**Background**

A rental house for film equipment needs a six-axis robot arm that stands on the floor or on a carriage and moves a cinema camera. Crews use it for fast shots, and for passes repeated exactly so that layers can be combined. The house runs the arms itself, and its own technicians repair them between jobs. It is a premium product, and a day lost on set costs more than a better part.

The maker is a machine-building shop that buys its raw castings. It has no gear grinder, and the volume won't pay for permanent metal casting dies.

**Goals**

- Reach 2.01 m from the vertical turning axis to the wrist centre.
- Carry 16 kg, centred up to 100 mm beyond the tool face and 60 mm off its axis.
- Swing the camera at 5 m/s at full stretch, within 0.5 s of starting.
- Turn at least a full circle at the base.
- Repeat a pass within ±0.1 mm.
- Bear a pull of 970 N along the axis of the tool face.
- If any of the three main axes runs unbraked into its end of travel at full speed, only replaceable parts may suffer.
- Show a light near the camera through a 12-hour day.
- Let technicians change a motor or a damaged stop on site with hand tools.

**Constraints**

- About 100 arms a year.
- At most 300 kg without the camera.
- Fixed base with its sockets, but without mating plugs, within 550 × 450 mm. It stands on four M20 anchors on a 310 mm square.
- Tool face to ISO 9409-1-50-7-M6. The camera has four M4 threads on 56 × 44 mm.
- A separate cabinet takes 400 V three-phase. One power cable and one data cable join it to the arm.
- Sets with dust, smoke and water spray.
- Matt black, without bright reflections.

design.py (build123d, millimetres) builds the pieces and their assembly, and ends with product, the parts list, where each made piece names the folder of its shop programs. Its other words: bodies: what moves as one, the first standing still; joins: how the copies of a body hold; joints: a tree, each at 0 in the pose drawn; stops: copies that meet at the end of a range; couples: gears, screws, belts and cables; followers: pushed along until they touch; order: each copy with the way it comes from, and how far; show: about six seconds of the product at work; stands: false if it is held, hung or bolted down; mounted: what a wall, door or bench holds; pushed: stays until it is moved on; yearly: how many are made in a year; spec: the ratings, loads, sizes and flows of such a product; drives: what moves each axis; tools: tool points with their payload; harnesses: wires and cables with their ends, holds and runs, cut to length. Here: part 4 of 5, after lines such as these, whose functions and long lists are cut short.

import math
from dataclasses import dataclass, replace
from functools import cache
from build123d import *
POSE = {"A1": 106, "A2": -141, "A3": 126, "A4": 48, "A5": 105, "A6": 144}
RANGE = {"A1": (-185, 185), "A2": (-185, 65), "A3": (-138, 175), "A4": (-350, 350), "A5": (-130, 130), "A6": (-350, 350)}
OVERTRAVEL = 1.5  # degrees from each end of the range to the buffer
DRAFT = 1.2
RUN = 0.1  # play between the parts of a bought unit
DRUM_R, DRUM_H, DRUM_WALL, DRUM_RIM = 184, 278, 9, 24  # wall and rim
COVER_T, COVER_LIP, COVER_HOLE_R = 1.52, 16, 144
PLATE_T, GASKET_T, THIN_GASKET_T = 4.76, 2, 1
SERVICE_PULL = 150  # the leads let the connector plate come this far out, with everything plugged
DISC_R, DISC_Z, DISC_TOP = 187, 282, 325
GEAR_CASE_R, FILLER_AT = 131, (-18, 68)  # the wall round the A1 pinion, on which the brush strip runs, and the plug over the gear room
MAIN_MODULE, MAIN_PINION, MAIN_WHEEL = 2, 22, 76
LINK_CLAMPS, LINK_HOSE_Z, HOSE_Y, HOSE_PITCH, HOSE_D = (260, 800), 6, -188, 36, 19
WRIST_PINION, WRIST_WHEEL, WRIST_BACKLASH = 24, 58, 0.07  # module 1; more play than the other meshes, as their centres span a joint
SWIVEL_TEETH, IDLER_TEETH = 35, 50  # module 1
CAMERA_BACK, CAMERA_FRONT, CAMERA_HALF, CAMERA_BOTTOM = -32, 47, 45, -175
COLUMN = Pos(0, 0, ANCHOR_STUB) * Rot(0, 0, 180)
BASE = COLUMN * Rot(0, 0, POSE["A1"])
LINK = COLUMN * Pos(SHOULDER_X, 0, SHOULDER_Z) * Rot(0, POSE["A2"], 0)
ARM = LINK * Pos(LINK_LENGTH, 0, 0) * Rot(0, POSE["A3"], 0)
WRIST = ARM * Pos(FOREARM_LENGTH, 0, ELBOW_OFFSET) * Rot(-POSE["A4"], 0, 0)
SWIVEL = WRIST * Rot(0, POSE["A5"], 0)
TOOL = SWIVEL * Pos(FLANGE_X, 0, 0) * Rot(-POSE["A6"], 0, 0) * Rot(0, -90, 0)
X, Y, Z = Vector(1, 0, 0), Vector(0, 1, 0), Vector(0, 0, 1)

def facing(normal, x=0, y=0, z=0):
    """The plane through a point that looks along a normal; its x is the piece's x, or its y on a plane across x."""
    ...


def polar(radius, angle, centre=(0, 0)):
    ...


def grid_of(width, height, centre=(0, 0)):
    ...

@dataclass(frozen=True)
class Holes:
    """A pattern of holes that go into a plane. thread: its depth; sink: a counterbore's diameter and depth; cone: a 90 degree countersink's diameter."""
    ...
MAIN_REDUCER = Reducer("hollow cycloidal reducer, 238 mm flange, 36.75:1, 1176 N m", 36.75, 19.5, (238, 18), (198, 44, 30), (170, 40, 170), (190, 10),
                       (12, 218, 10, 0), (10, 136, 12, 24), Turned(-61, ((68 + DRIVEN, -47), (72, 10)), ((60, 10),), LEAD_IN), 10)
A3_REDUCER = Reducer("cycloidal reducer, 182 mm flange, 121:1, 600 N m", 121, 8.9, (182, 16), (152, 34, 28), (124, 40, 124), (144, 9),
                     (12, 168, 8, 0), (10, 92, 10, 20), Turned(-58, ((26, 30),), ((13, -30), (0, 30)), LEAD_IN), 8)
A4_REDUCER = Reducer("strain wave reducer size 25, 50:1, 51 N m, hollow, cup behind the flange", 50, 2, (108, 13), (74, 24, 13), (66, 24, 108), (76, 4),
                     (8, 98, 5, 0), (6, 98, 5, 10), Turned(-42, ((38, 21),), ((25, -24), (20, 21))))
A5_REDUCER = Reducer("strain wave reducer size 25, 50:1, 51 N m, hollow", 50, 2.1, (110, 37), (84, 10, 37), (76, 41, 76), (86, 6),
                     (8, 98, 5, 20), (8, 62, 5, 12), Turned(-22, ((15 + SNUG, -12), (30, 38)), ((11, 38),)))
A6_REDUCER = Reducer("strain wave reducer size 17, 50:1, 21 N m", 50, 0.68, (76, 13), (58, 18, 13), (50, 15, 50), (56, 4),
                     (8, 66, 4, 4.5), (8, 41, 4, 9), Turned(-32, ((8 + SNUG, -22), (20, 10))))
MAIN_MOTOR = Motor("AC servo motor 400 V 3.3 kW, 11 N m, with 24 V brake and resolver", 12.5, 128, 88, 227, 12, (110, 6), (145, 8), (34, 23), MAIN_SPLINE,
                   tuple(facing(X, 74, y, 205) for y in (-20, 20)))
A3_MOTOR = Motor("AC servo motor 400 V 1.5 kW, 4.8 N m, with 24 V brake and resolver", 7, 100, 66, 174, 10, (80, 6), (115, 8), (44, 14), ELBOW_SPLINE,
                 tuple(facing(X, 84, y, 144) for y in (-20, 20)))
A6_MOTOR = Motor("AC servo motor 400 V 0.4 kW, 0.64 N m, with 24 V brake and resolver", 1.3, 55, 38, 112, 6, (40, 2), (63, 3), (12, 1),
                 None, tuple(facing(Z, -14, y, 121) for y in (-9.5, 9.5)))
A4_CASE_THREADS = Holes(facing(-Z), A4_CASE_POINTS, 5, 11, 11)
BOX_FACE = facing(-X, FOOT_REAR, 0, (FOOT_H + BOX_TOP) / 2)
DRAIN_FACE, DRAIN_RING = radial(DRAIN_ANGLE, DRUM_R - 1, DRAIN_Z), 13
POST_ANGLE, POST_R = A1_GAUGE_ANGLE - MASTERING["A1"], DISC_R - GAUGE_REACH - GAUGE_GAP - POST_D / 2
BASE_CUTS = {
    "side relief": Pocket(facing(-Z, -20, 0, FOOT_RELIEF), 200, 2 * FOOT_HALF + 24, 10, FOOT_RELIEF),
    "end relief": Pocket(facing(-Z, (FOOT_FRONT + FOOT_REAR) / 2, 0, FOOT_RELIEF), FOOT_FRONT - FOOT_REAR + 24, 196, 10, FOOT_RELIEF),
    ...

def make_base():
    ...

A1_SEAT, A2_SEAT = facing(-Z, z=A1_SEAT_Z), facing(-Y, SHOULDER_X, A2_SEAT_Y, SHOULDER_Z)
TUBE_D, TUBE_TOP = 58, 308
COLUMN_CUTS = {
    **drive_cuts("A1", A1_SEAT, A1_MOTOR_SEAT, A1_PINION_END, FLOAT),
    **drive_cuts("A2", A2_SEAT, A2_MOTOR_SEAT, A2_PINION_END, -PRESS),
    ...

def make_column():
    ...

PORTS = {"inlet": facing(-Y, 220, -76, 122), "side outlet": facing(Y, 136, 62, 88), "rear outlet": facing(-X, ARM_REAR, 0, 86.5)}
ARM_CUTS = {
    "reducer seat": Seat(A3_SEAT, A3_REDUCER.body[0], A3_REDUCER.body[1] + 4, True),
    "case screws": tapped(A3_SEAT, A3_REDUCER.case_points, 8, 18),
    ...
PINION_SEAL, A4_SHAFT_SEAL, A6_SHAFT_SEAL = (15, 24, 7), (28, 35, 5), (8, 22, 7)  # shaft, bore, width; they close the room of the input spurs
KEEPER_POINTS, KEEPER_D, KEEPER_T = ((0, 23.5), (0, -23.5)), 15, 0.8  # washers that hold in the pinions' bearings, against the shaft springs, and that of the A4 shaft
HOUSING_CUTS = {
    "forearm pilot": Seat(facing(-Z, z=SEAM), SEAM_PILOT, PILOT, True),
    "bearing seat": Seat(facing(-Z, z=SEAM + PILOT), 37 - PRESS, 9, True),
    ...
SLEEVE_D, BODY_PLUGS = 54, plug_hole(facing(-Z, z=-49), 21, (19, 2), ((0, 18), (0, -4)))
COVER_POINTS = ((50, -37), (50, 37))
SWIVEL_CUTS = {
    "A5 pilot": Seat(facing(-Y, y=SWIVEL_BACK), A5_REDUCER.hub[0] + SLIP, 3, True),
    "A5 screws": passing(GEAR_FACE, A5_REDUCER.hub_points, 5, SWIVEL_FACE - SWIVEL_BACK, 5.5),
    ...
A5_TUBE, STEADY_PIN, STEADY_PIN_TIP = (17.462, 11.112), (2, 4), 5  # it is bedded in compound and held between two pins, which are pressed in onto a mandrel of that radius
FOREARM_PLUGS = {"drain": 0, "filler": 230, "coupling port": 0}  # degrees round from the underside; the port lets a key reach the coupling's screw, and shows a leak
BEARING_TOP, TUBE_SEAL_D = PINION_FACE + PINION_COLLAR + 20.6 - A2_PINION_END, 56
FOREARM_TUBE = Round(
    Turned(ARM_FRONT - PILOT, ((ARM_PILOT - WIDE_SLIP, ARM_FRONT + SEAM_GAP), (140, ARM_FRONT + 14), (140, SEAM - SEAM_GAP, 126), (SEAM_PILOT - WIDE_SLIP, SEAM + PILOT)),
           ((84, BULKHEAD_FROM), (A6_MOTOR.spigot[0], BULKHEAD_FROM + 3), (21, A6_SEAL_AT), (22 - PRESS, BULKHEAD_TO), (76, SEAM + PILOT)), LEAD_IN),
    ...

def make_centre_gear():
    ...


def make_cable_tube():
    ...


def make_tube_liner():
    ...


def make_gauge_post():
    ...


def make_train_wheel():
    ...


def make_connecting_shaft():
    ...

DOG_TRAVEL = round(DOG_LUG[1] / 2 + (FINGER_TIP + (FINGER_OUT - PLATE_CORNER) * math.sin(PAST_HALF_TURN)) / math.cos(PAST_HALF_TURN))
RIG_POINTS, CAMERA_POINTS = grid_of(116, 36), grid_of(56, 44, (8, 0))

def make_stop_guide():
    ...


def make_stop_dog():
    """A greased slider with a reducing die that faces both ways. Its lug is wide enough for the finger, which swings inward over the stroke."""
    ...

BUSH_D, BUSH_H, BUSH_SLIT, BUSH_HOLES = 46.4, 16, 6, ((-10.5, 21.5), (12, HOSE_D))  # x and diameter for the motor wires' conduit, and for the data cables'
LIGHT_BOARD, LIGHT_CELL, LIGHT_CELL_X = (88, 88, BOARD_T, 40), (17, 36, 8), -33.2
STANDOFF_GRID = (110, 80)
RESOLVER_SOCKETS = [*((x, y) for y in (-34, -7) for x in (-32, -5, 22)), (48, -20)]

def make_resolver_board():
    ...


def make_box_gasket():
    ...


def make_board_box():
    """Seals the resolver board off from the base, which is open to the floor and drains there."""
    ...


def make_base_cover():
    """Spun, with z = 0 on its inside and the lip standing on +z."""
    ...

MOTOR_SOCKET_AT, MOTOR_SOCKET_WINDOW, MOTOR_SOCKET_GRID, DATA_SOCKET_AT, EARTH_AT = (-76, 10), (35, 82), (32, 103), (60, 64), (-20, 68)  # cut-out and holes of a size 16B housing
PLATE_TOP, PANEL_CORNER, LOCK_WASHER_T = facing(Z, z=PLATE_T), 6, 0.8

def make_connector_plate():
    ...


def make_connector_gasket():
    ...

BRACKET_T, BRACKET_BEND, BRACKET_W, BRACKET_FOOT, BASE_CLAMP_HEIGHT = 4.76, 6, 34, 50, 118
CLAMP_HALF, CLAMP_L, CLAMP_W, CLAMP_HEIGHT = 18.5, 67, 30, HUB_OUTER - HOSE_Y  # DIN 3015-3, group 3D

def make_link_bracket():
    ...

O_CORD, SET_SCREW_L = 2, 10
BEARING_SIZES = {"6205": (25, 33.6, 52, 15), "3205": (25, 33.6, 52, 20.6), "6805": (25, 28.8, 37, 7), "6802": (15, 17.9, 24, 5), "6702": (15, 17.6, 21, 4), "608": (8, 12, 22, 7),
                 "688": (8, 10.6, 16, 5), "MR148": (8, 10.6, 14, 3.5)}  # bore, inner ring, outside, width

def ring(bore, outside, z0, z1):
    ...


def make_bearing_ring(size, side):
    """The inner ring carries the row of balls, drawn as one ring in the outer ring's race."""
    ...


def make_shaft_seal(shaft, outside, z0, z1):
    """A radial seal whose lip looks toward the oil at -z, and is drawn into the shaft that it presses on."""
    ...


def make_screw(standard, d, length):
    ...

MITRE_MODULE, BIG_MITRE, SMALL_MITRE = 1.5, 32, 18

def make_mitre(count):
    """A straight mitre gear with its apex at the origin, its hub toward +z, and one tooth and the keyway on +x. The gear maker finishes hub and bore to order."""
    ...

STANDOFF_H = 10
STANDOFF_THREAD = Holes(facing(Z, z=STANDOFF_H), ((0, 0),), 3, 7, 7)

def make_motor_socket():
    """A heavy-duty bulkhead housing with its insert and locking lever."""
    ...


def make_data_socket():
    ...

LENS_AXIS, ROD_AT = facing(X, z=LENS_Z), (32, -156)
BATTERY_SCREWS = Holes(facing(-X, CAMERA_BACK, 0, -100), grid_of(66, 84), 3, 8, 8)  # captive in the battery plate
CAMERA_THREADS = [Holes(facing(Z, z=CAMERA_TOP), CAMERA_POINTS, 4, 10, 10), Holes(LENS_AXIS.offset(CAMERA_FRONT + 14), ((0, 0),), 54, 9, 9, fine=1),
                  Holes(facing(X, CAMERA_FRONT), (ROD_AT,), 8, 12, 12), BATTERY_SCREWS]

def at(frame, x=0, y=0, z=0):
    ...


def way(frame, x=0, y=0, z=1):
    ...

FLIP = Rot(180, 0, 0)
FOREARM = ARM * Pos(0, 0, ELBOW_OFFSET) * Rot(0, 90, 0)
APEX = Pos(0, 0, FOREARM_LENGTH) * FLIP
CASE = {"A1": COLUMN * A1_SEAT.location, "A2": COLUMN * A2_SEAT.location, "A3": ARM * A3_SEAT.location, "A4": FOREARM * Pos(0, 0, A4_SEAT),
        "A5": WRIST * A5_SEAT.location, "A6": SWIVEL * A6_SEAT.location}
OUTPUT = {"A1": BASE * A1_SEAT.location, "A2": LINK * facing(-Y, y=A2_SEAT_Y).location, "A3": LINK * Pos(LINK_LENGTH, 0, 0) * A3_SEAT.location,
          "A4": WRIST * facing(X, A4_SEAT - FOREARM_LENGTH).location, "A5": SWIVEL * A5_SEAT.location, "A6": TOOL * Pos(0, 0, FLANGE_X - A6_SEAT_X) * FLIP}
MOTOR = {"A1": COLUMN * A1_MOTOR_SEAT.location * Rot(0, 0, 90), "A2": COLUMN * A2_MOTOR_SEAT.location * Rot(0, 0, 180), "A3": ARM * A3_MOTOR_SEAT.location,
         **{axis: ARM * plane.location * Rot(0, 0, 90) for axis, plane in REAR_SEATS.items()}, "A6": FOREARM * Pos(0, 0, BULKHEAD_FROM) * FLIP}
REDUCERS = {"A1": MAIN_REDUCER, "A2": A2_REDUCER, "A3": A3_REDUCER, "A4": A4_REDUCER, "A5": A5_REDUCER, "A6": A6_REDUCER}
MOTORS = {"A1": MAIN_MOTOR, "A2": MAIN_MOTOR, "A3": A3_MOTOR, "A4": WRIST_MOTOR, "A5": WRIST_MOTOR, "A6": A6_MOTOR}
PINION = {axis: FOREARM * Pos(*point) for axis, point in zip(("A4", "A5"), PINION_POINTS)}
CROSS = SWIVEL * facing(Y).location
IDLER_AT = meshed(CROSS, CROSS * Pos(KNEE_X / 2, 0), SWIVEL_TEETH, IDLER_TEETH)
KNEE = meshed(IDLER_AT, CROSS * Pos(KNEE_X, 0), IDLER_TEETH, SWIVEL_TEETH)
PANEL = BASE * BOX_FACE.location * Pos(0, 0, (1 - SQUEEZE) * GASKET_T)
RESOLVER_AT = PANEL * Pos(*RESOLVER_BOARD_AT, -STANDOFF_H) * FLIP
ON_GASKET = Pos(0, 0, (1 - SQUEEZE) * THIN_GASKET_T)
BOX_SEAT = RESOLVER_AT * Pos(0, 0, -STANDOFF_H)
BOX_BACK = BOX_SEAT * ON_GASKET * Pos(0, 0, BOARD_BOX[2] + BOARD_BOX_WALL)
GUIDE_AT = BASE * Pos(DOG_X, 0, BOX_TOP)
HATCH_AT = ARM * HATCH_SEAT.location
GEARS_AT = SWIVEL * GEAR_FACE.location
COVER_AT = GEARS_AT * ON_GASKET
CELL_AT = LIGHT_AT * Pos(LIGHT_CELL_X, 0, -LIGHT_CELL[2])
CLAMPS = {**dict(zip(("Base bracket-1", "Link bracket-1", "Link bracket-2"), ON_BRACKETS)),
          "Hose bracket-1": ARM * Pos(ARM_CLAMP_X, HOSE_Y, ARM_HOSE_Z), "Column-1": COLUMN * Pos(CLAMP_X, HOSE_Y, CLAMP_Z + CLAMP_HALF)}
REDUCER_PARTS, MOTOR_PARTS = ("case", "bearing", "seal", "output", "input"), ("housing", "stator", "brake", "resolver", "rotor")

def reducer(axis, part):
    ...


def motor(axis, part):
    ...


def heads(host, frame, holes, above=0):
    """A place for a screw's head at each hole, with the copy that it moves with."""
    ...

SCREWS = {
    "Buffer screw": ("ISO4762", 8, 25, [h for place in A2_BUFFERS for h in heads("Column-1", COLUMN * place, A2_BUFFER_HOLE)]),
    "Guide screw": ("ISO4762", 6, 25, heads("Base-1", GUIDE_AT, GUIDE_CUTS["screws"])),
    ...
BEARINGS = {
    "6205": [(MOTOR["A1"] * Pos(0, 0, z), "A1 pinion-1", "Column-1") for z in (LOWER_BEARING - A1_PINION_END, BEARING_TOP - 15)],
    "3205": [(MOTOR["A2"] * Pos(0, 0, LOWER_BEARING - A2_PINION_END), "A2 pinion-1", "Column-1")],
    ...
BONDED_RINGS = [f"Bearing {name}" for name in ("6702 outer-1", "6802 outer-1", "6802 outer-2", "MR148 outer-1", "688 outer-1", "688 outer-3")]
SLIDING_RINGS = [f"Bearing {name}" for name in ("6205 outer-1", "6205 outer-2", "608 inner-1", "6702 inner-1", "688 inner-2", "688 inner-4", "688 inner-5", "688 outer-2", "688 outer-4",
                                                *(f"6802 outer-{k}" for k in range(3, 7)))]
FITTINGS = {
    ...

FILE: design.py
    "Small oil plug": [h for host, frame, holes in (
        ("Column-1", COLUMN, COLUMN_CUTS["A1 vent"]), ("Column-1", COLUMN, COLUMN_CUTS["A1 filler"]), ("Arm housing-1", ARM, ARM_CUTS["oil plugs"]),
        *(("Forearm-1", FOREARM, FOREARM_TUBE.cuts[name]) for name in FOREARM_PLUGS), ("Wrist body-1", WRIST, BODY_PLUGS),
        ("Swivel housing-1", SWIVEL, SWIVEL_CUTS["grease plug"])) for h in heads(host, frame, holes)],
    "Cable clamp half": [(CLAMPS["Base bracket-1"] * side, "Base bracket-1") for side in (Rot(0, 180, 0), Pos())],
    "Hose clamp half": [(place * side, host) for host, place in list(CLAMPS.items())[1:] for side in (FLIP, Pos())],
    "Clamp plate": [(place * Pos(0, 0, CLAMP_HALF), host) for host, place in CLAMPS.items()],
    "Nut": [(place * Pos(0, 0, -CLAMP_HALF - BRACKET_T) * FLIP, host) for host, place in list(CLAMPS.items())[:4]] + [(PANEL * Pos(*EARTH_AT, PLATE_T + LOCK_WASHER_T), "Base-1")],
    "Earth lock washer": [(PANEL * Pos(*EARTH_AT, PLATE_T), "Base-1")],
    **{f"{name.capitalize()} grommet": [(ARM * plane.location, "Arm housing-1")] for name, plane in PORTS.items()},
    "Box grommet": [(BOX_BACK * Pos(x, y), "Base-1") for x, y in RESOLVER_SOCKETS],
    "Tie mount": [(COLUMN * Pos(x, 0, DISC_TOP) * Rot(DRAFT, 0, 0) * Pos(0, -86), "Column-1") for x in (30, 52)],
    "Conduit bush": [(COLUMN * Pos(0, 0, TUBE_TOP - BUSH_H), "Tube liner-1")],
    "Standoff": [(RESOLVER_AT * Pos(x, y, -STANDOFF_H), "Base-1") for x, y in grid_of(*STANDOFF_GRID)],
    "Eye bolt": heads("Base-1", BASE, BASE_CUTS["eye bolts"]),
    "Floor washer": heads("Base-1", BASE, BASE_CUTS["floor bolts"]),
    "Floor bolt": heads("Base-1", BASE, BASE_CUTS["floor bolts"], 3),
    "Gauge cartridge": [h for host, frame, holes in (
        ("Column-1", COLUMN, COLUMN_CUTS["A1 gauge"]), ("Column-1", COLUMN, COLUMN_CUTS["A2 gauge"]), ("Wrist housing-1", FOREARM, HOUSING_CUTS["A4 gauge"]),
        ("Swivel housing-1", SWIVEL, SWIVEL_CUTS["A5 gauge"])) for h in heads(host, frame, holes)],
    "Long gauge cartridge": heads("Arm housing-1", ARM, ARM_CUTS["A3 gauge"]),
    **{name: row[3] for name, row in SCREWS.items()},
    **{f"Bearing {size} {side}": [(row[0], row[k]) for row in rows] for size, rows in BEARINGS.items() for k, side in ((1, "inner"), (2, "outer"))},
}


def fitted(name, piece):
    return [place * piece for place, _ in FITTINGS[name]]


def screws(name):
    return fitted(name, make_screw(*SCREWS[name][:3]))


def rings(size, side):
    return fitted(f"Bearing {size} {side}", make_bearing_ring(size, side))


# ---------------------------------------------------------------- list of pieces

PAINT, ANODISED, BLACKENED, STEEL = "#141414 paint", "#18181a aluminium", "blackened steel", "steel"
IRON, CAST_ALU, ALU, SHEET_ALU = "ductile iron", "aluminium A356", "aluminium 6061-T6", "aluminium 5052-H32"
GEAR_STEEL, SHAFT_STEEL, PLAIN_STEEL, SHEET_STEEL = "case-hardening steel 16MnCr5", "alloy steel 42CrMo4", "steel C45", "steel DC01"
MADE = [
    (IRON, PAINT, ("Base", "Column", "Wrist body", "Swivel housing")),
    (CAST_ALU, PAINT, ("Link arm", "Arm housing", "Wrist housing")),
    (ALU, PAINT, ("Forearm", "Bearing cap", "Swivel cover")),
    (ALU, ANODISED, ("Camera mount", "Camera plate", "Top plate", "A1 buffer")),
    (ALU, "aluminium", ("Gear shroud",)),
    (SHEET_ALU, PAINT, ("Connector plate", "Shoulder cover", "Elbow cover", "Hatch cover")),
    (SHEET_STEEL, PAINT, ("Base cover",)),
    ("structural steel S355", PAINT, ("Base bracket", "Link bracket", "Hose bracket")),
    (GEAR_STEEL, STEEL, ("Centre gear", "A1 pinion", "A2 pinion", "A4 pinion", "A5 pinion", "A4 wheel", "A5 wheel", "Train wheel", "Idler")),
    (SHAFT_STEEL, STEEL, ("Connecting shaft", "A4 shaft", "A5 shaft", "A6 shaft", "Cross shaft", "Knee shaft", "Idler stud")),
    (SHAFT_STEEL, BLACKENED, ("Tool flange", "Stop pin", "Gauge post", "Stop dog")),
    (PLAIN_STEEL, STEEL, ("Cable tube", "Pinion spacer", "Wrist spacer", "Bearing spacer", "Neck sleeve", "Knee sleeve")),
    (PLAIN_STEEL, BLACKENED, ("Stop guide",)),
    ("spring steel", STEEL, ("Shaft spring",)),
    ("rubber NBR", "black rubber", ("Connector gasket", "Box gasket", "Hatch gasket", "Cover gasket", "Conduit bush")),
    ("rubber", "black rubber", ("A2 buffer", "A3 buffer")),  # polyurethane rubber of 95 Shore A
    ("acetal (POM)", "black plastic", ("Tube liner",)),
    ("PA12", "black plastic", ("Board box",)),
    ("resin", "white plastic", ("Diffuser",)),
    ("FR4", "green plastic", ("Resolver board", "Light board")),
]


def stud(d, pitch, length, frame=Location()):
    return [{"male": True, "d": d, "pitch": pitch, "from": at(frame), "to": at(frame, z=-length)}]


def bought(name, material, finish, grams, threads=()):
    return {"bought": name, "material": material, "finish": finish, "grams": round(grams, 1), **({"threads": list(threads)} if threads else {})}

def pieces():
    listed = {name: {"folder": name.lower().replace(" ", "_"), "material": material, "finish": finish} for material, finish, names in MADE for name in names}
    listed |= {name: {"bought": f"{standard} M{d}x{length}", "finish": BLACKENED} for name, (standard, d, length, _) in SCREWS.items()}
    for axis, unit in REDUCERS.items():
        threads = {"output": unit.hub_holes.threads(), "case": A4_CASE_THREADS.threads() if unit is A4_REDUCER else ()}
        for part, share in zip(REDUCER_PARTS, (0.32, 0.04, 0.005, 0.6, 0.035)):
            material, finish = ("rubber FKM", "black rubber") if part == "seal" else ("steel", PAINT if part in ("case", "output") else STEEL)
            listed[reducer(axis, part)[:-2]] = bought(unit.name, material, finish, 1000 * unit.kg * share, threads.get(part, ()))
    for axis, unit in MOTORS.items():
        sockets = [] if unit is A6_MOTOR else [thread for mouth in unit.sockets for thread in stud(23, 1, 8, mouth.location)]
        for part, share, finish in zip(MOTOR_PARTS, (0.3, 0.38, 0.11, 0.02, 0.19), (PAINT, "copper", STEEL, "brass", STEEL)):
            listed[motor(axis, part)[:-2]] = bought(unit.name, "aluminium" if part == "housing" else "steel", finish, 1000 * unit.kg * share, sockets if part == "housing" else ())
    for size in BEARINGS:
        bore, _, outside, width = BEARING_SIZES[size]
        grams = {"6702": 1.5, "MR148": 1.5, "3205": 90}.get(size)
        unlisted = grams and bought(f"{'double-row angular contact ' * (size == '3205')}ball bearing {size}, {bore} x {outside} x {width}", "steel", STEEL, grams)
        listed |= {f"Bearing {size} {side}": unlisted or {"bought": f"BEARING {size}"} for side in ("inner", "outer")}
    for name, pilot in (("Main", MAIN_REDUCER.body), ("A3", A3_REDUCER.body), ("A5", A5_REDUCER.body), ("A6", A6_REDUCER.body), ("Main motor", MAIN_MOTOR.spigot), ("A3 motor", A3_MOTOR.spigot),
                        ("A4", A4_REDUCER.body), ("Cap", (SLEEVE_D,)), ("Drain", (DRAIN_RING,))):
        listed[f"{name} O-ring"] = {"bought": f"ORING {pilot[0] - 2 * O_CORD:g}x{O_CORD}"}
    lens_mount = LENS_AXIS.offset(CAMERA_FRONT + 14)
    return listed | {
        "Nut": {"bought": "ISO7040 M8", "finish": BLACKENED},
        "Earth lock washer": bought("serrated lock washer DIN 6798 A 8.4", "steel", "zinc steel", 0.8),
        "Earth star washer": bought("serrated lock washer DIN 6798 A 5.3", "steel", "zinc steel", 0.3),
        "Keeper washer": bought("mudguard washer 3.2 x 15 x 0.8", "steel", "zinc steel", 1),
        **{f"{name} washer": {"bought": f"ISO7089 M{size}", "finish": BLACKENED} for name, size in (("Hub", 12), ("Elbow", 10), ("Forearm", 8), ("A4 case", 5), ("Floor", 20))},
        "Big shim": bought("ground shim ring 15 x 18, picked from 0.1 to 0.9", "steel", STEEL, 0.3),
        "Small shim": bought("ground shim ring 8 x 10, picked from 0.1 to 0.9", "steel", STEEL, 0.1),
        "Big circlip": bought("circlip DIN 471 15 x 1", "spring steel", BLACKENED, 0.7) | {"flexible": True},
        "Small circlip": bought("circlip DIN 471 8 x 0.8", "spring steel", BLACKENED, 0.2) | {"flexible": True},
        "Pinion circlip": bought("circlip without lugs (snap ring) SW 15 x 1", "spring steel", BLACKENED, 0.7) | {"flexible": True},
        **{name: bought("radial shaft seal {} x {} x {}".format(*size), "rubber FKM", "black rubber", grams)
           for name, size, grams in (("Pinion seal", PINION_SEAL, 3), ("A4 shaft seal", A4_SHAFT_SEAL, 3), ("A6 shaft seal", A6_SHAFT_SEAL, 4))},
        "Light cell": bought("lithium polymer cell 801735, 3.7 V 400 mAh, with protection and thermistor", "aluminium", "aluminium", 9),
        "Port plug": bought("rectangular blanking plug 30 x 12", "silicone", "black rubber", 2),
        "Steady dowel": {"bought": "ISO2338 {}x{}".format(*STEADY_PIN)},
        "Guard tube": bought("aluminium tube 25 x 1, cut to 433", "aluminium", "aluminium", 88),
        "Steady bush": bought("oil-filled sintered bronze bush 3/8 x 7/16 x 1/2 inch", "bronze", "bronze", 2),
        "Clamp plate": bought("cover plate DIN 3015-3, group 3D", "steel", BLACKENED, 44),
        "Floor bolt": bought("anchor bolt M20", "steel", BLACKENED, 190),
        "Main dowel": {"bought": "ISO2338 10x20"},
        "Elbow dowel": {"bought": "ISO2338 8x20"},
        "Flange dowel": {"bought": "ISO2338 6x16"},
        "Main key": bought("parallel key DIN 6885 A 4x4x12", "steel", STEEL, 1.4),
        "Key": bought("parallel key DIN 6885 A 2x2x6", "steel", STEEL, 0.2),
        "Long key": bought("parallel key DIN 6885 A 3x3x14", "steel", STEEL, 1),
        "Set screw": {"bought": f"ISO4026 M5x{SET_SCREW_L}", "finish": BLACKENED},
        "Coupling hub": bought("clamp hub of a backlash-free jaw coupling size 9, bore 8 H7 with keyway", "aluminium", "aluminium", 8),
        "Coupling spider": bought("spider of a backlash-free jaw coupling size 9, 98 Shore A, 5 N m", "TPU", "red plastic", 2),
        "Big mitre": bought("hardened and lapped mitre gear, module 1.5, 32 teeth", "steel", STEEL, 90),
        "Small mitre": bought("hardened and lapped mitre gear, module 1.5, 18 teeth", "steel", STEEL, 19),
        "Tube seal": bought("radial shaft seal 56 x 72 x 8", "rubber FKM", "black rubber", 22),
        "Brush strip": bought("self-adhesive brush strip, laid as a ring", "PA6", "black plastic", 70),
        "Oil plug": bought("magnetic screw plug M18x1.5 with sealing ring", "steel", PAINT, 58, stud(18, 1.5, 11.7)),
        "Small oil plug": bought("screw plug DIN 908 M10x1 with sealing ring", "steel", PAINT, 7, stud(10, 1, 6.5)),
        "Gauge cartridge": bought("mastering gauge cartridge M8 with cap", "steel", PAINT, 16, stud(8, 1.25, 9)),
        "Long gauge cartridge": bought("mastering gauge cartridge M8 with cap, long nose", "steel", PAINT, 28, stud(8, 1.25, 9)),
        "Eye bolt": bought("eye bolt DIN 580 M12", "steel", PAINT, 170, stud(12, 1.75, 20)),
        "Cable clamp half": bought("half of a twin clamp DIN 3015-3, group 3D, with 13 and 9 mm inserts", "PA6", "black plastic", 24),
        "Hose clamp half": bought("half of a twin clamp DIN 3015-3, group 3D, 19 mm", "PA6", "black plastic", 22),
        "Inlet grommet": bought("split push-in grommet 40 x 28", "rubber NBR", "black rubber", 8),
        "Side outlet grommet": bought("split push-in grommet 36 x 18", "rubber NBR", "black rubber", 10),
        "Rear outlet grommet": bought("split push-in grommet 40 x 18", "rubber NBR", "black rubber", 13),
        "Box grommet": bought("split push-in grommet 21 mm for one cable of 3 to 4 mm", "rubber NBR", "black rubber", 3),
        "Tie mount": bought("self-adhesive cable tie mount 19 x 19", "PA6", "black plastic", 1),
        "Standoff": bought("hexagon standoff M3 x 10, male and female", "brass", "brass", 2, stud(3, 0.5, 4) + STANDOFF_THREAD.threads()),
        "Motor plug": bought("M23 cable plug, keyed", "zinc", PAINT, 70, Holes(Plane.XY, ((0, 0),), 23, 8, 8, fine=1).threads()),
        "Motor socket": bought("heavy-duty bulkhead socket size 16B with flange seal, 40 poles, 500 V 16 A", "aluminium", PAINT, 260),
        "Data socket": bought("M23 panel socket, 12 poles", "zinc", PAINT, 45, stud(20, 1.5, 8)),
        "Camera": bought("cinema camera, fed by the contacts of its battery plate", "aluminium", "#1a1a1a paint", 1700, [t for holes in CAMERA_THREADS for t in holes.threads()]),
        "Battery": bought("protected V-mount battery 14.4 V on its plate", "ABS", "black plastic", 800, [t for place in BATTERY_SCREWS.places() for t in stud(3, 0.5, 6, place)]),
        "Lens": bought("cine prime lens, 95 mm front", "aluminium", "#14161e paint", 1100, stud(54, 1, 8, lens_mount.location)),
        "Lens motor": bought("cordless lens motor on a 15 mm rod", "aluminium", ANODISED, 150, stud(8, 1.25, 10, facing(X, CAMERA_FRONT, *ROD_AT).location)),
        "Matte box": bought("clip-on matte box, 95 mm clamp, with top flag", "PC", "black plastic", 450),
        "Top flag": bought("clip-on matte box, 95 mm clamp, with top flag", "PC", "#d8d8dc plastic", 70),
    }


# ---------------------------------------------------------------- what moves, and what holds it


def fixed(name, axis):
    return [name(axis, part) for part in (REDUCER_PARTS[:3] if name is reducer else MOTOR_PARTS[:4])]


def bodies():
    listed = {
        "base": ["Base-1", "Base bracket-1", "Gauge post-1", "Tube seal-1", reducer("A1", "output")],
        "trailing stop": ["Stop dog-1"],
        "column": ["Column-1", "Cable tube-1", "Tube liner-1", *fixed(reducer, "A1"), *fixed(reducer, "A2"), *fixed(motor, "A1"), *fixed(motor, "A2")],
        "link arm": ["Link arm-1", "Shoulder cover-1", "Elbow cover-1", "Link bracket-1", "Link bracket-2", reducer("A2", "output"), reducer("A3", "output")],
        "arm": ["Arm housing-1", "Forearm-1", "Wrist housing-1", "Hose bracket-1", "Hatch cover-1", "Hatch gasket-1", *fixed(reducer, "A3"), *fixed(reducer, "A4"),
                *(copy for axis in ("A3", "A4", "A5", "A6") for copy in fixed(motor, axis))],
        "wrist": ["Wrist body-1", "Neck sleeve-1", "Bearing cap-1", reducer("A4", "output"), *fixed(reducer, "A5")],
        "swivel": ["Swivel housing-1", "Knee sleeve-1", "Idler stud-1", "Gear shroud-1", "Cover gasket-1", "Swivel cover-1", "Diffuser-1", "Light board-1", "Light cell-1", "Port plug-1",
                   reducer("A5", "output"), *fixed(reducer, "A6")],
        "flange": ["Tool flange-1", "Camera mount-1", "Camera plate-1", "Top plate-1", "Camera-1", "Battery-1", "Lens-1", "Lens motor-1", "Matte box-1", "Top flag-1", reducer("A6", "output")],
        "A1 input": [reducer("A1", "input"), "Centre gear-1"],
        "A1 rotor": [motor("A1", "rotor"), "A1 pinion-1", "Pinion spacer-1"],
        "A2 input": [reducer("A2", "input"), "Centre gear-2"],
        "A2 rotor": [motor("A2", "rotor"), "A2 pinion-1"],
        "A3 rotor": [motor("A3", "rotor"), reducer("A3", "input")],
        "A4 input": [reducer("A4", "input"), "A4 shaft-1", "A4 wheel-1"],
        "A4 rotor": [motor("A4", "rotor"), "Connecting shaft-1", "Shaft spring-1", "A4 pinion-1"],
        "A5 input": [reducer("A5", "input"), "Big mitre-2"],
        "A5 shaft": ["A5 shaft-1", "A5 wheel-1", "Big mitre-1"],
        "A5 rotor": [motor("A5", "rotor"), "Connecting shaft-2", "Shaft spring-2", "A5 pinion-1"],
        "A6 input": [reducer("A6", "input"), "Small mitre-4"],
        "knee shaft": ["Knee shaft-1", "Small mitre-3", "Train wheel-2"],
        "idler": ["Idler-1"],
        "cross shaft": ["Cross shaft-1", "Small mitre-2", "Train wheel-1"],
        "A6 rotor": [motor("A6", "rotor"), "A6 shaft-1", "Small mitre-1"],
    }
    carrier = {copy: body for body, copies in listed.items() for copy in copies}
    for name, rows in FITTINGS.items():
        for k, (_, host) in enumerate(rows):
            listed[carrier[host]].append(f"{name}-{k + 1}")
    return listed


def joins():
    hosts = {f"{name}-{k + 1}": host for name, rows in FITTINGS.items() for k, (_, host) in enumerate(rows)}
    pressed = [("Cable tube-1", "Column-1"), ("Tube liner-1", "Cable tube-1"), ("Tube seal-1", reducer("A1", "output")), ("Gauge post-1", "Base-1"), ("A3 buffer-1", "Stop pin-2"),
               ("Centre gear-1", reducer("A1", "input")), ("Centre gear-2", reducer("A2", "input")), ("A4 wheel-1", "A4 shaft-1"),
               ("Big mitre-1", "A5 shaft-1"), ("Big mitre-2", reducer("A5", "input")), ("Small mitre-1", "A6 shaft-1"), ("Small mitre-2", "Cross shaft-1"),
               ("Small mitre-3", "Knee shaft-1"), ("Small mitre-4", reducer("A6", "input")), ("Neck sleeve-1", "Wrist body-1"), ("Idler stud-1", "Swivel housing-1"),
               ("Port plug-1", "Swivel cover-1"), ("Conduit bush-1", "Tube liner-1")]
    pressed += [(copy, host) for copy, host in hosts.items()
                if copy.rpartition("-")[0].endswith(("inner", "outer", "dowel", "seal", "let grommet", "Stop pin")) and copy not in BONDED_RINGS + SLIDING_RINGS]
    pressed += [(copy, "Board box-1") for copy in hosts if copy.startswith("Box grommet")]
    glued = [("Brush strip-1", "Base cover-1"), ("Diffuser-1", "Swivel cover-1"), ("Light board-1", "Diffuser-1"), ("Tie mount-1", "Column-1"), ("Tie mount-2", "Column-1"),
             ("Guard tube-1", "Arm housing-1"), ("Guard tube-2", "Arm housing-1"), ("Light cell-1", "Light board-1"), ("Steady bush-1", "A5 shaft-1"), *((copy, hosts[copy]) for copy in BONDED_RINGS)]
    # The metal flanges of forearm and wrist, and the cable tube's seat, also get liquid sealant, which holds nothing
    clamped = [("Matte box-1", "Lens-1"),  # its ring is slit and drawn shut by a thumb screw; drawn closed
               *((copy, host) for copy, host in hosts.items() if copy.startswith("Coupling hub"))]
    sprung = [("Tube liner-1", "Cable tube-1"), *((copy, host) for copy, host in hosts.items() if "circlip" in copy)]
    return [[*pair, how] for how, pairs in (("press", pressed), ("glue", glued), ("clamp", clamped), ("snap", sprung)) for pair in pairs]


LINKS = ("base", "column", "link arm", "arm", "wrist", "swivel", "flange")
AXES = {"A1": COLUMN * A1_SEAT.location, "A2": LINK * facing(Y).location, "A3": ARM * facing(Y).location, "A4": CASE["A4"] * FLIP,
        "A5": CROSS, "A6": TOOL}
SPINDLES = {"A1 input": ("column", AXES["A1"]), "A1 rotor": ("column", MOTOR["A1"] * FLIP), "A2 input": ("column", AXES["A2"]), "A2 rotor": ("column", MOTOR["A2"]),
            "A3 rotor": ("arm", MOTOR["A3"]), "A4 input": ("arm", AXES["A4"]), "A4 rotor": ("arm", MOTOR["A4"]), "A5 input": ("wrist", CASE["A5"]),
            "A5 shaft": ("wrist", FOREARM * APEX), "A5 rotor": ("arm", MOTOR["A5"]), "A6 input": ("swivel", CASE["A6"]), "knee shaft": ("swivel", KNEE),
            "idler": ("swivel", IDLER_AT), "cross shaft": ("swivel", CROSS), "A6 rotor": ("arm", MOTOR["A6"])}


def joints():
    main = [{"name": axis, "type": "hinge", "on": LINKS[k], "moves": LINKS[k + 1], "at": at(frame), "axis": way(frame), "range": [end - POSE[axis] for end in RANGE[axis]]}
            for k, (axis, frame) in enumerate(AXES.items())]
    dog = {"name": "trailing stop", "type": "slide", "on": "base", "moves": "trailing stop", "at": at(GUIDE_AT), "axis": way(BASE, 0, 1, 0), "range": [-DOG_TRAVEL, DOG_TRAVEL]}
    return [*main, dog, *({"name": name, "type": "hinge", "on": on, "moves": name, "at": at(frame), "axis": way(frame)} for name, (on, frame) in SPINDLES.items())]


def couples():
    units = [("A1 input", "A1", 1), ("A2 input", "A2", -1), ("A3 rotor", "A3", -1), ("A4 input", "A4", -1), ("A5 input", "A5", -1), ("A6 input", "A6", 1)]
    # The A5 rotor also turns 58/24 times with each turn of A4, and the A6 rotor once with each turn of A4 and of A5; a couple has one driver
    gears = [("A1 rotor", "A1 input", -MAIN_WHEEL / MAIN_PINION, "A1 pinion-1", "Centre gear-1"), ("A2 rotor", "A2 input", -MAIN_WHEEL / MAIN_PINION, "A2 pinion-1", "Centre gear-2"),
             ("A4 rotor", "A4 input", -WRIST_WHEEL / WRIST_PINION, "A4 pinion-1", "A4 wheel-1"), ("A5 shaft", "A5 input", -1, "Big mitre-1", "Big mitre-2"),
             ("A5 rotor", "A5 shaft", -WRIST_WHEEL / WRIST_PINION, "A5 pinion-1", "A5 wheel-1"), ("knee shaft", "A6 input", -1, "Small mitre-3", "Small mitre-4"),
             ("idler", "knee shaft", -SWIVEL_TEETH / IDLER_TEETH, "Idler-1", "Train wheel-2"), ("cross shaft", "idler", -IDLER_TEETH / SWIVEL_TEETH, "Train wheel-1", "Idler-1"),
             ("A6 rotor", "cross shaft", 1, "Small mitre-1", "Small mitre-2")]
    return ([{"follows": follower, "drive": axis, "ratio": sense * REDUCERS[axis].ratio, "between": [reducer(axis, "input"), reducer(axis, "output")], "unit": True} for follower, axis, sense in units]
            + [{"follows": follower, "drive": drive, "ratio": ratio, "between": pair} for follower, drive, ratio, *pair in gears])


def stops():
    ends = [("A2", 0, "Link arm-1", "A2 buffer-1"), ("A2", 1, "Link arm-1", "A2 buffer-2"), *(("A3", end, "Stop pin-1", "A3 buffer-1") for end in (0, 1))]
    return ([{"joint": axis, "at": RANGE[axis][end] + (2 * end - 1) * OVERTRAVEL - POSE[axis], "between": pair} for axis, end, *pair in ends]
            + [{"joint": "trailing stop", "at": side * DOG_TRAVEL, "between": ["Stop dog-1", f"A1 buffer-{k + 1}"]} for k, side in enumerate((-1, 1))])


# ---------------------------------------------------------------- order of assembly


def put(copies, frame=None, travel=0):
    """A step whose copies come along the frame's z, from +z if the travel is positive."""
    step = {"put": [copies] if isinstance(copies, str) else list(copies)}
    return step | ({"from": way(frame, z=travel), "travel": abs(travel)} if travel else {})


def fit(name, first=1, last=None, travel=None):
    """A step for a run of small pieces, which come along their own axis."""
    rows = FITTINGS[name]
    return put([f"{name}-{k}" for k in range(first, (last or len(rows)) + 1)], rows[first - 1][0], travel or (SCREWS[name][2] + 40 if name in SCREWS else 40))


def pocketed(name):
    """Steps for washers or screws that are laid into a pocket from the side, and then go home along the forearm."""
    steps, length = [], SCREWS[name][2] if name in SCREWS else 0
    for k, (place, _) in enumerate(FITTINGS[name]):
        x, y, _ = (FOREARM.inverse() * place).position
        steps.append({"put": [f"{name}-{k + 1}"], "path": [[(length + 1) * v for v in way(place)], [50 * v for v in way(FOREARM, x, y, 0)]]})
    return steps


def bearing(size, number, travel):
    return put([f"Bearing {size} {side}-{number}" for side in ("inner", "outer")], BEARINGS[size][number - 1][0], travel)


def key(number, along=0):
    """A key that lies in a recess comes so far along its shaft first."""
    place = FITTINGS["Key"][number - 1][0]
    return {"put": [f"Key-{number}"], "path": [[2 * v for v in way(place)], [along * v for v in way(place, 1, 0, 0)]]} if along else fit("Key", number, number, 6)


def one(name, number, travel=20):
    return fit(name, number, number, travel)


def group(name, steps, frame, travel):
    return [{"group": name, "steps": steps}, put(f"@{name}", frame, travel)]


def whole(name, axis):
    return [name(axis, part) for part in (REDUCER_PARTS if name is reducer else MOTOR_PARTS)]


def wrist_order():
    """Every press stroke is backed on the shaft's free end, and a fitting sleeve leads each seal's lip over splines and keyseats."""
    middle_shaft = [put("A5 shaft-1"), one("Steady dowel", 1), fit("Steady bush", travel=-230), one("Steady dowel", 2)]
    cartridge = [put("Neck sleeve-1"), bearing("6802", 1, 30), bearing("6802", 2, 30), *group("A5 shaft", middle_shaft, FOREARM, -130), one("Big shim", 1, -20), key(3), put("Big mitre-1", FOREARM, 30),
                 bearing("MR148", 1, -20), put("A6 shaft-1", FOREARM, -470), one("Small shim", 1, -20), key(6), put("Small mitre-1", FOREARM, 30)]
    cross = [put("Cross shaft-1"), key(7), put("Small mitre-2", CROSS, -30), one("Small shim", 2), bearing("688", 1, -20), *group("cap", [put("Bearing cap-1"), fit("Cap O-ring", travel=50)], CROSS, -20)]
    knee = [put("Knee sleeve-1"), bearing("688", 3, -20), put("Knee shaft-1", KNEE, 110), bearing("688", 4, 30), one("Small shim", 3, -20), key(10), put("Small mitre-3", KNEE, -30),
            one("Small shim", 6), key(9, 20), put("Train wheel-2", KNEE, 20), one("Small circlip", 2)]
    head = [put("Wrist body-1"), *group("mitre cartridge", cartridge, FOREARM, -170),
            *group("A5 unit", [put(whole(reducer, "A5")), fit("A5 O-ring", travel=-30), one("Big shim", 2, -20), key(4), put("Big mitre-2", CROSS, -30)], CROSS, 60), fit("A5 case screw"),
            *group("swivel", [put("Swivel housing-1"), fit("Set screw", 2, 3, 14)], CROSS, 180), fit("A5 output screw"), *group("cross shaft", cross, CROSS, -190), fit("Cap screw"),
            bearing("688", 2, 30), one("Small shim", 5), key(8, 20), put("Train wheel-1", CROSS, 20), one("Small circlip", 1),
            *group("knee cartridge", knee, KNEE, 110), fit("Set screw", 1, 1), put("Idler stud-1", CROSS, 30),
            *group("idler", [put("Idler-1"), bearing("688", 5, -20)], CROSS, 20), one("Small circlip", 3),
            *group("A6 unit", [put(whole(reducer, "A6")), fit("A6 O-ring", travel=-40), one("Small shim", 4, -20), key(11), put("Small mitre-4", CASE["A6"], -30)], CASE["A6"], 60), fit("A6 case screw"),
            put("Tool flange-1", TOOL, -20), fit("A6 output screw"),
            put("Cover gasket-1", GEARS_AT, 20), put("Gear shroud-1", GEARS_AT, 20), fit("Shroud screw"),
            *group("light", [put("Swivel cover-1"), put("Diffuser-1", COVER_AT, -30), put("Light board-1", COVER_AT, -30), put("Light cell-1", COVER_AT, -30)], COVER_AT, 30),
            *({"put": [f"Swivel cover screw-{k + 1}"], "path": [[23 * v for v in way(CROSS, z=-1)], [60 * v for v in way(SWIVEL, z=z)]]} for k, (_, z) in enumerate(COVER_POINTS)),
            put("Port plug-1", SWIVEL, 20)]
    outer_shaft = [bearing("6805", 1, -30), fit("Keeper washer", 3, 4), fit("Keeper screw", 3, 4), *group("A4 shaft", [put("A4 shaft-1"), fit("Long key", travel=6)], FOREARM, 290),
                   key(1, -20), put("A4 wheel-1", FOREARM, -30), bearing("6702", 1, -20)]  # a sleeve backs the inner ring while the shaft goes in
    pinions = [step for k, axis in enumerate(PINION)
               for step in group(f"{axis} pinion", [put(f"{axis} pinion-1"), bearing("6802", 2 * k + 3, -80), one("Wrist spacer", k + 1, -80), bearing("6802", 2 * k + 4, -50),
                                                    one("Pinion circlip", k + 1, 50)], FOREARM, 100)]
    keepers = [{"put": [f"Keeper washer-{k + 1}"], "path": [[9 * v for v in way(FOREARM, -x, -y, 0)], [50 * v for v in way(FOREARM)]]} for k, (x, y) in enumerate(KEEPER_POINTS)]
    forearm = [put("Forearm-1"), fit("Flange dowel", 2, 2), fit("Flange dowel", 3, 4), fit("A6 shaft seal", travel=-50), bearing("608", 1, 50),
               *pinions, *keepers, fit("Keeper screw", 1, 2), fit("Pinion seal", travel=70)]
    drive = [put(whole(motor, "A6")), fit("Coupling hub", 1, 1), fit("Coupling spider")]
    return [put("Wrist housing-1"), fit("A4 shaft seal", travel=-30), *outer_shaft, *group("A4 unit", [put(whole(reducer, "A4")), fit("A4 O-ring", travel=-50)], FOREARM, 70),
            *pocketed("A4 case washer"), *pocketed("A4 case screw"), *group("wrist head", head, FOREARM, 350), *pocketed("A4 output screw"),
            one("Big circlip", 1, 50), key(2), put("A5 wheel-1", FOREARM, -50), one("Big circlip", 2, 50),
            *group("forearm", forearm, FOREARM, -80), fit("Tie screw", travel=150), key(5, -90), one("Coupling hub", 2, 90),
            *group("A6 motor", drive, MOTOR["A6"], 110), fit("A6 motor screw", travel=140),
            *(fit("Small oil plug", k, k, 10) for k in range(5, 11)), *(fit("Gauge cartridge", k, k, 14) for k in (3, 4))]


def order():
    def dowelled(axis, dowel):
        """Four posts through the oil holes of the case back the reducer's output while its dowel is pressed in, so the bearings take no force."""
        return [put(sorted(whole(reducer, axis), key=lambda copy: "output" not in copy)), dowel]

    def main_unit(k):
        axis = f"A{k}"
        steps = [*dowelled(axis, one("Main dowel", k)), fit("Main O-ring", k, k, -70), fit("Main key", k, k, 8), put(f"Centre gear-{k}", CASE[axis], -30)]
        return [*group(f"{axis} unit", steps, CASE[axis], 200), fit("Main case screw", 12 * k - 11, 12 * k)]

    def main_motor(k):
        axis = f"A{k}"
        return [fit("Bearing spacer", k, k), *group(f"{axis} motor", [put(whole(motor, axis)), fit("Main motor O-ring", k, k, -40)], MOTOR[axis], 260),
                fit("Main motor screw", 4 * k - 3, 4 * k, 260)]

    def earth(first, last):
        return [fit(name, first, last) for name in ("Earth star washer", "Earth screw")]

    column = [put("Column-1"), put("Cable tube-1", COLUMN, -100), *main_unit(1), put("Tube seal-1", COLUMN, -40), put("Tube liner-1", COLUMN, -150), *main_unit(2),
              fit("A2 buffer"), fit("Buffer screw"), *earth(4, 5)]
    arm = [put("Arm housing-1"), *group("A3 unit", [*dowelled("A3", one("Elbow dowel", 1)), fit("A3 O-ring", travel=-70)], CASE["A3"], 120), fit("A3 case screw"),
           fit("Stop pin", 2, 2, 60), fit("A3 buffer"), fit("Small oil plug", 3, 4), fit("Long gauge cartridge", travel=100), *earth(8, 8)]
    panel = [put("Connector plate-1"), put("Motor socket-1", PANEL, 30), fit("Socket screw"), put("Data socket-1", PANEL, 30), fit("Earth bolt"), fit("Earth lock washer"), fit("Nut", 5, 5),
             fit("Standoff"), put("Resolver board-1", RESOLVER_AT, 20), fit("Board screw"), put("Box gasket-1", BOX_SEAT, 50),
             put("Board box-1", BOX_SEAT, 50), fit("Box screw", travel=70), fit("Box grommet", travel=10)]
    camera = [put("Camera-1"), put("Battery-1", TOOL * LENS_AXIS.location, -20), put("Top plate-1", TOOL, 20), fit("Camera screw"), put("Lens motor-1", TOOL * LENS_AXIS.location, 40),
              put("Lens-1", TOOL * LENS_AXIS.location, 100), put(["Matte box-1", "Top flag-1"], TOOL * LENS_AXIS.location, 30)]
    return [
        put("Base-1"), *earth(1, 3), fit("Eye bolt"), fit("Oil plug", 3, 3), fit("Drain O-ring", travel=100), put("Gauge post-1", BASE, 30),
        put("Stop dog-1", BASE, 50), *group("stop guide", [put("Stop guide-1"), put(["A1 buffer-1", "A1 buffer-2"], BASE, 30), one("End screw", 1), one("End screw", 2)], BASE, 60), fit("Guide screw"),
        *group("base cover", [put("Base cover-1"), put("Brush strip-1", BASE, -30)], BASE, 40), fit("Cover screw", 1, 5),
        *group("column", column, BASE, 130), fit("Main output screw", 1, 10), put("Base bracket-1", BASE, -60), fit("Bracket screw", 1, 2),
        *group("A1 pinion", [put("A1 pinion-1"), bearing("6205", 1, 120), put("Pinion spacer-1", MOTOR["A1"], 100), bearing("6205", 2, 40)], MOTOR["A1"], 150), *main_motor(1),
        *group("A2 pinion", [put("A2 pinion-1"), bearing("3205", 1, 40)], MOTOR["A2"], 80), *main_motor(2), fit("Oil plug", 1, 2),
        *(fit(name, k, k, 50) for name in ("Small oil plug", "Gauge cartridge") for k in (1, 2)), fit("Tie mount"),
        *group("link arm", [put("Link arm-1"), *earth(6, 7), fit("Stop pin", 1, 1, 60)], CASE["A2"], 200),
        fit("Hub washer", travel=60), fit("Main output screw", 11, 20),
        *group("arm", arm, CASE["A3"], -60), fit("Elbow washer", travel=60), fit("A3 output screw"),
        *group("A3 motor", [put(whole(motor, "A3")), fit("A3 motor O-ring", travel=-40)], MOTOR["A3"], 100), fit("A3 motor screw", travel=240),
        put(["Shoulder cover-1", "Elbow cover-1"], CASE["A2"], 20), fit("Cover screw", 6, 13), put(["Link bracket-1", "Link bracket-2"], CASE["A2"], 20), fit("Bracket screw", 3, 6),
        *group("wrist", wrist_order(), FOREARM, 100), *pocketed("Forearm washer"), *pocketed("Forearm screw"), put("Hose bracket-1", CASE["A2"], 20), fit("Bracket screw", 7, 8),
        fit("Guard tube", travel=-460), put(["Connecting shaft-1", "Connecting shaft-2"], FOREARM, -480), put(["Shaft spring-1", "Shaft spring-2"], FOREARM, -50),
        put(whole(motor, "A4"), MOTOR["A4"], 70), fit("Wrist motor screw", 1, 4, 190), put(whole(motor, "A5"), MOTOR["A5"], 200), fit("Wrist motor screw", 5, 8, 190),
        *(fit("Motor plug", k, k + 1, 10) for k in range(1, 10, 2)), *(fit(f"{name.capitalize()} grommet", travel=10) for name in PORTS),
        {"put": ["Conduit bush-1"], "path": [[0, 0, 50], [110 * v for v in way(COLUMN, 0, -1, 0)]]},
        put("Hatch gasket-1", HATCH_AT, 20), put("Hatch cover-1", HATCH_AT, 20), fit("Cover screw", 14),
        *(fit(name, k, k, 30 * (-1) ** k) for name in ("Cable clamp half", "Hose clamp half") for k in range(1, len(FITTINGS[name]) + 1)),
        *(fit(name, k, k, 58) for k in range(1, 6) for name in ("Clamp plate", "Clamp screw")), *(fit("Nut", k, k, 15) for k in range(1, 5)),
        put("Connector gasket-1", PANEL, 20), *group("connector plate", panel, PANEL, SERVICE_PULL), fit("Panel screw"),
        *group("mount", [put("Camera mount-1"), fit("Flange dowel", 1, 1)], TOOL, -30), put("Camera plate-1", TOOL, -20), fit("Mount screw"),
        *group("camera", camera, TOOL, -40),
        *({"put": [f"Plate screw-{k + 1}"], "path": [[23 * v for v in way(TOOL)], [90 * v for v in way(TOOL, x, y, 0)]]} for k, (x, y) in enumerate(RIG_POINTS)),
        *({"put": [f"{name}-{k + 1}"], "path": [[0, 0, 40], [80 * v for v in way(BASE, 0, y, 0)]]}  # until now the base stood on a stand that is open from below
          for name in ("Floor washer", "Floor bolt") for k, (_, y) in enumerate(BASE_CUTS["floor bolts"].points)),
    ]

# ---------------------------------------------------------------- cable set
# Supplies, all from the cabinet, whose stop button cuts the six drives and lets the brakes fall:
#   400 V three-phase from a servo drive for each motor, through the motor socket: A1 and A2 7 A, A3 3.5 A, A4 to A6 1.5 A
#   24 V from the drives' brake outputs, through the motor socket: A1 and A2 0.9 A, A3 0.7 A, A4 to A6 0.4 A
#   24 V, 0.3 A for the resolver board, with its RS-485 pair, through the data socket
# The resolver and the thermistor of motor n reach socket Jn of that board by twisted pairs in a screen, which the board earths on the connector plate.
# Both harnesses are made and tested on a bench with all their plugs on. Inside the base and up the A1 axis their wires lie loose and greased, so that each twists alone;
# from the bush in the liner on they run in conduit, whose ends and branches get shrink boots.
# Earth: motor socket and earth bolt are each wired to the base, and 4 mm2 bonds go on from casting to casting, one lug to a screw.
# The wrist's light has its own rechargeable cell, the camera its own battery; the lines that a shoot straps on outside are left off

MOTOR_AMPS = {"A1": (7, 0.9), "A2": (7, 0.9), "A3": (3.5, 0.7), "A4": (1.5, 0.4), "A5": (1.5, 0.4), "A6": (1.5, 0.4)}
FREE_LENGTHS = {"service loop": (430, 310), "A1 twist": (440, 470), "well": (300, 360), "A2 loop": (640, 640), "link": (543, 543), "A3 loop": (660, 660), "inlet": (325, 390),
                "disc": (120, 165), "column": (235, 230), "A1": (300, 305), "A2": (315, 325), "A3": (300, 320), "A4": (360, 355), "A5": (355, 370), "A6": (185, 195)}  # motor, data
EARTH_TAILS = {1: ("cabinet", 320, 0), 3: ("base", 170, 0), 4: ("column", 130, -90), 5: ("column", 100, -90), 6: ("lower link", 100, 180), 7: ("upper link", 100, 0),
               8: ("arm", 150, 0)}  # screw: where its wire leaves the harness, its length, and the way its lug points
PLUG_LENGTH = 32


def cable_tree(lane):
    """Ends, holds and runs from the clamp in the base to the six motors; lane 0 is for the motor wires, lane 1 for the data cables."""
    side, free = 1 - 2 * lane, {name: lengths[lane] for name, lengths in FREE_LENGTHS.items()}
    y, mouths = HOSE_Y + side * HOSE_PITCH / 2, {axis: MOTOR[axis] * unit.sockets[lane].location for axis, unit in MOTORS.items()}
    ends = {axis: {"on": motor(axis, "housing"), "drawn": f"Motor plug-{2 * k + lane + 1}", "by": f"M23 {6 + 6 * lane}", "at": at(mouth, z=PLUG_LENGTH), "out": way(mouth),
                   "keyed": "by length and label"} for k, (axis, mouth) in enumerate(mouths.items())}
    ends["A6"] = {"on": motor("A6", "housing"), "by": ("M12 power 6", "M12 12")[lane], "at": at(mouths["A6"]), "out": way(mouths["A6"])}
    holds = {name: {"by": f"Hose clamp half-{2 * k}" if k else "Cable clamp half-2", "at": at(place, y=side * HOSE_PITCH / 2), "along": way(place, 1, 0, 0)}
             for k, (name, place) in enumerate(zip(("base", "lower link", "upper link", "arm", "column"), CLAMPS.values()))}
    holds["disc"] = {"tie": f"Tie mount-{lane + 1}", "at": at(FITTINGS["Tie mount"][lane][0], z=10.5), "along": way(COLUMN, 0, 1, 0)}
    holds["liner"] = {"by": "Conduit bush-1", "at": at(COLUMN, BUSH_HOLES[lane][0], 0, TUBE_TOP - BUSH_H / 2), "along": way(COLUMN)}
    holds["column fork"] = {"body": "column", "at": at(COLUMN, -17, 20, 478 + 8 * side), "along": way(COLUMN, 0, 1, 0)}
    holds["arm fork"] = {"body": "arm", "at": at(ARM, 180, -8 * side, 112), "along": way(ARM, -1, 0, 0)}

    def run(start, length, end, cover, *stretches):
        return {"via": [start, free[length], *(at(frame, *p) for frame, *points in stretches for p in points), end], **({"cover": cover} if cover else {})}

    def lead(axis, reach):
        return mouths[axis], (0, 0, PLUG_LENGTH + reach)

    hose, tail = "conduit 14", "" if lane else "sleeve"
    return ends, holds, [
        run("base", "A1 twist", "liner", "", (BASE, (55, 78, 48 + 18 * side), (68, 35, 48 + 18 * side), (30, 4 + 8 * side, 58 + 18 * side), (0, 9 * side, 105 + 15 * side), (0, 9 * side, 185))),
        run("liner", "well", "column", hose if lane else "conduit 16", (COLUMN, (-10.5 * side, -12, 340), (-14 * side - 4, -48, 366), (-52, -86, 368), (-92 + 10 * side, -135 + 8 * side, 354), (-78 + 8 * side, y + 8, 342))),
        run("column", "A2 loop", "lower link", hose, (COLUMN, (120, y, 375), (185, y, 470), (110, y, 570))),
        run("lower link", "link", "upper link", hose),
        run("upper link", "A3 loop", "arm", hose, (ARM, (-5, y, -40), (0, y, 85), (130, y, 148))),
        run("arm", "inlet", "arm fork", "braid", (ARM, (352 - 10 * side, -147 + 9 * side, 153), (300, -107, 143 - 7 * side), (240, -102, 124 - 6 * side), (220, -68, 122 - 6 * side), (214, -25, 116 - 5 * side))),
        run("column", "disc", "disc", "braid", (COLUMN, (36 - 11 * side, -135, 334))),
        run("disc", "column", "column fork", "braid", (COLUMN, (28 - 11 * side, -32, 372), (-14, -34 - 6 * side, 440))),
        run("column fork", "A1", "A1", tail, (COLUMN, (-45, 100, 505), (-95 - 20 * side, 165, 565)), lead("A1", 25)),
        run("column fork", "A2", "A2", tail, (COLUMN, (-25, 120, 478 + 10 * side), (-85, 215, 480 + 20 * side)), lead("A2", 25)),
        run("arm fork", "A3", "A3", tail, (ARM, (142, 8, 94), (136, 40, 88 + 4 * side), (136, 80, 88 + 4 * side), (165, 160, 45 + 15 * side)), lead("A3", 20)),
        *(run("arm fork", axis, axis, tail, (ARM, (40, 4 * hand, 120 + 3 * side), (-52, 3 * hand, 89 + 3 * side), (-75, 3 * hand, 87 + 3 * side)), lead(axis, 12)) for axis, hand in (("A4", 1), ("A5", -1))),
        run("arm fork", "A6", "A6", tail, (ARM, (135, -14 * side, 116), (110, -16 * side, 144), (145, -12 * side, 168))),
    ]


def resolver_nets(axis):
    """The pins of a resolver socket; one amplifier excites the three main axes and another the wrist."""
    bank = "AB"[axis > 3]
    return [f"{pair}{leg}" for pair in (f"EXC{bank}", f"SIN{axis}", f"COS{axis}") for leg in "+-"] + [f"TEMP{axis}", "GND", "SCREEN"]


def earth_lug(screw, angle):
    place = FITTINGS["Earth screw"][screw - 1][0]
    return {"on": f"Earth screw-{screw}", "by": "ring M5", "at": at(place), "out": way(place, *polar(1, angle), 0), "row": way(place)}


def light_lead():
    cell = {"on": "Light cell-1", "by": "lead", "at": at(CELL_AT, 3, LIGHT_CELL[1] / 2, LIGHT_CELL[2] / 2), "out": way(CELL_AT, 0, 1, 0), "row": way(CELL_AT, 1, 0, 0), "pitch": 1}
    wires = [[net, f"cell.{pin}", f"board.{pin}", f"AWG28 {colour}", 0.2] for pin, (net, colour) in enumerate((("CELL", "red"), ("GND", "black"), ("NTC", "white")), 1)]
    return {"name": "Light", "after": "Light cell-1", "ends": {"cell": cell, "board": {"board": "Light board-1", "ref": "BT1"}}, "runs": [["cell", 32, "board"]], "wires": wires}


def harnesses():
    inward = way(PANEL, z=-1)
    ends, holds, runs = cable_tree(0)
    ends["cabinet"] = {"on": "Connector plate-1", "drawn": "Motor socket-1", "by": "heavy-duty 40", "at": at(PANEL, *MOTOR_SOCKET_AT, -6), "out": inward}
    loop = ((-130, -76, 123), (-88, -74, 114), (-64, -52, 102), (-68, -20, 88), (-95, 25, 72), (-100, 58, 66), (-78, 85, 66))
    runs.append({"via": ["cabinet", FREE_LENGTHS["service loop"][0], *(at(BASE, *p) for p in loop), "base"], "cover": "braid", "dressed": True})
    for screw, (start, length, angle) in EARTH_TAILS.items():
        ends[f"earth {screw}"] = earth_lug(screw, angle)
        runs.append({"via": [start, length, f"earth {screw}"], "cover": "sleeve"})
    wires = [["PE", "cabinet.40", "earth 1.1", "2.5 mm2 green-yellow PTFE flex"], *(["PE", f"earth {k}.1", f"earth {k + 1}.1", "4 mm2 green-yellow PTFE flex"] for k in (3, 5, 7))]
    for k, (axis, (amps, brake)) in enumerate(MOTOR_AMPS.items()):
        size = 1.5 if amps > 3 else 0.75
        u, v, w = ((f"{axis} {phase}", f"{size} mm2 {colour}", amps) for phase, colour in zip("UVW", ("brown", "black", "grey")))
        cores = [u, v, ("PE", f"{size} mm2 green-yellow", 0), (f"{axis} brake+", "0.5 mm2 red", brake), (f"{axis} brake-", "0.5 mm2 blue", brake), w]  # 5 + PE: the third contact leads
        wires += [[net, f"cabinet.{6 * k + pin}", f"{axis}.{pin}", f"{kind} PTFE flex 600 V", load] for pin, (net, kind, load) in enumerate(cores, 1)]
    power = {"name": "Motor", "after": "Wrist motor screw-8", "ends": ends, "holds": holds, "runs": runs, "wires": wires}
    bolt = {"on": "Earth bolt-1", "by": "ring M8", "at": at(PANEL, *EARTH_AT), "out": way(PANEL, -1, 0, 0), "row": inward}
    bond = {"name": "Earth bond", "after": "Wrist motor screw-8", "ends": {"bolt": bolt, "base": earth_lug(2, 60)}, "runs": [["bolt", 330, at(BASE, -170, -55, 60), at(BASE, -110, -95, 75), "base"]],
            "wires": [["PE", "bolt.1", "base.1", "10 mm2 green-yellow flex"]]}

    ends, holds, runs = cable_tree(1)
    ends |= {f"J{k}": {"board": "Resolver board-1", "ref": f"J{k}", "keyed": "by length and label", "after": "Board screw-1"} for k in range(1, 8)}
    holds |= {f"seal {k}": {"by": f"Box grommet-{k}", "at": at(BOX_BACK, x, y, -1), "along": way(BOX_BACK)} for k, (x, y) in enumerate(RESOLVER_SOCKETS, 1)}
    ends["cabinet"] = {"on": "Data socket-1", "by": "solder", "at": at(PANEL, *DATA_SOCKET_AT, -4), "out": inward, "row": way(PANEL, 1, 0, 0), "pitch": 3}
    colours = ("red", "white", "yellow", "blue", "green", "black", "brown", "grey", "clear")  # the last is the screen's drain wire
    cables = [{"kind": "9x0.08 screened twisted-pair robot cable, thin-wall PFA", "d": 3.2, "from": f"J{k}", "to": f"A{k}",
               "cores": [[net, str(pin), str(pin), colour, 0.03] for pin, (net, colour) in enumerate(zip(resolver_nets(k), colours), 1)]} for k in range(1, 7)]
    cores = [[net, str(pin), str(pin), colour, 0.3] for pin, (net, colour) in enumerate((("+24V", "red"), ("GND", "black"), ("BUS_A", "yellow"), ("BUS_B", "green")), 1)]
    holds["board fork"] = {"body": "base", "at": at(BASE, -130, 23, 129), "along": way(BASE, 1, 0, 0)}
    runs += [{"via": ["board fork", FREE_LENGTHS["service loop"][1], *(at(BASE, *p) for p in ((-85, 0, 108), (-105, -25, 70), (-135, 25, 50), (-90, 80, 34))), "base"], "cover": "braid"},
             *([f"J{k}", 22, f"seal {k}", length, "board fork"] for k, length in enumerate(2 * (82, 76, 82), 1))]
    link = {"name": "Data link", "ends": {name: ends.pop(name) for name in ("J7", "cabinet")}, "holds": {"seal 7": holds.pop("seal 7")},
            "runs": [["J7", 20.5, "seal 7", 120, "cabinet"]], "cables": [{"kind": "4x0.14 cable", "d": 4, "from": "J7", "to": "cabinet", "cores": cores}]}
    return [power, {"name": "Data", "after": "Wrist motor screw-8", "ends": ends, "holds": holds, "runs": runs, "cables": cables}, link, bond, light_lead()]


if __name__ == "__main__":
    centre_gear, train_wheel, connecting_shaft, link_bracket = make_centre_gear(), make_train_wheel(), make_connecting_shaft(), make_link_bracket()
    big_mitre, small_mitre = make_mitre(BIG_MITRE), make_mitre(SMALL_MITRE)
    assembly = Compound(children=[
        BASE * make_base(),  # Base-1
        BASE * Pos(0, 0, DRUM_H) * FLIP * make_base_cover(),  # Base cover-1
        BASE * Pos(0, 0, DRUM_H) * ring(2 * GEAR_CASE_R + 4, 2 * COVER_HOLE_R + 24, -5, 0),  # Brush strip-1
        BASE * Rot(0, 0, POST_ANGLE) * Pos(POST_R, 0, DRUM_H) * make_gauge_post(),  # Gauge post-1
        GUIDE_AT * make_stop_guide(),  # Stop guide-1
        GUIDE_AT * make_stop_dog(),  # Stop dog-1
        BASE * BOX_FACE.location * make_connector_gasket(),  # Connector gasket-1
        PANEL * make_connector_plate(),  # Connector plate-1
        PANEL * Pos(*MOTOR_SOCKET_AT, PLATE_T) * make_motor_socket(),  # Motor socket-1
        PANEL * Pos(*DATA_SOCKET_AT, PLATE_T) * make_data_socket(),  # Data socket-1
        RESOLVER_AT * make_resolver_board(),  # Resolver board-1
        BOX_SEAT * make_box_gasket(),  # Box gasket-1
        BOX_SEAT * ON_GASKET * make_board_box(),  # Board box-1
        COLUMN * make_column(),  # Column-1
        COLUMN * make_cable_tube(),  # Cable tube-1
        COLUMN * make_tube_liner(),  # Tube liner-1
        OUTPUT["A1"] * make_shaft_seal(TUBE_SEAL_D, 72 + RUN, 31, 39),  # Tube seal-1
        *[CASE[axis] * centre_gear for axis in ("A1", "A2")],  # Centre gear
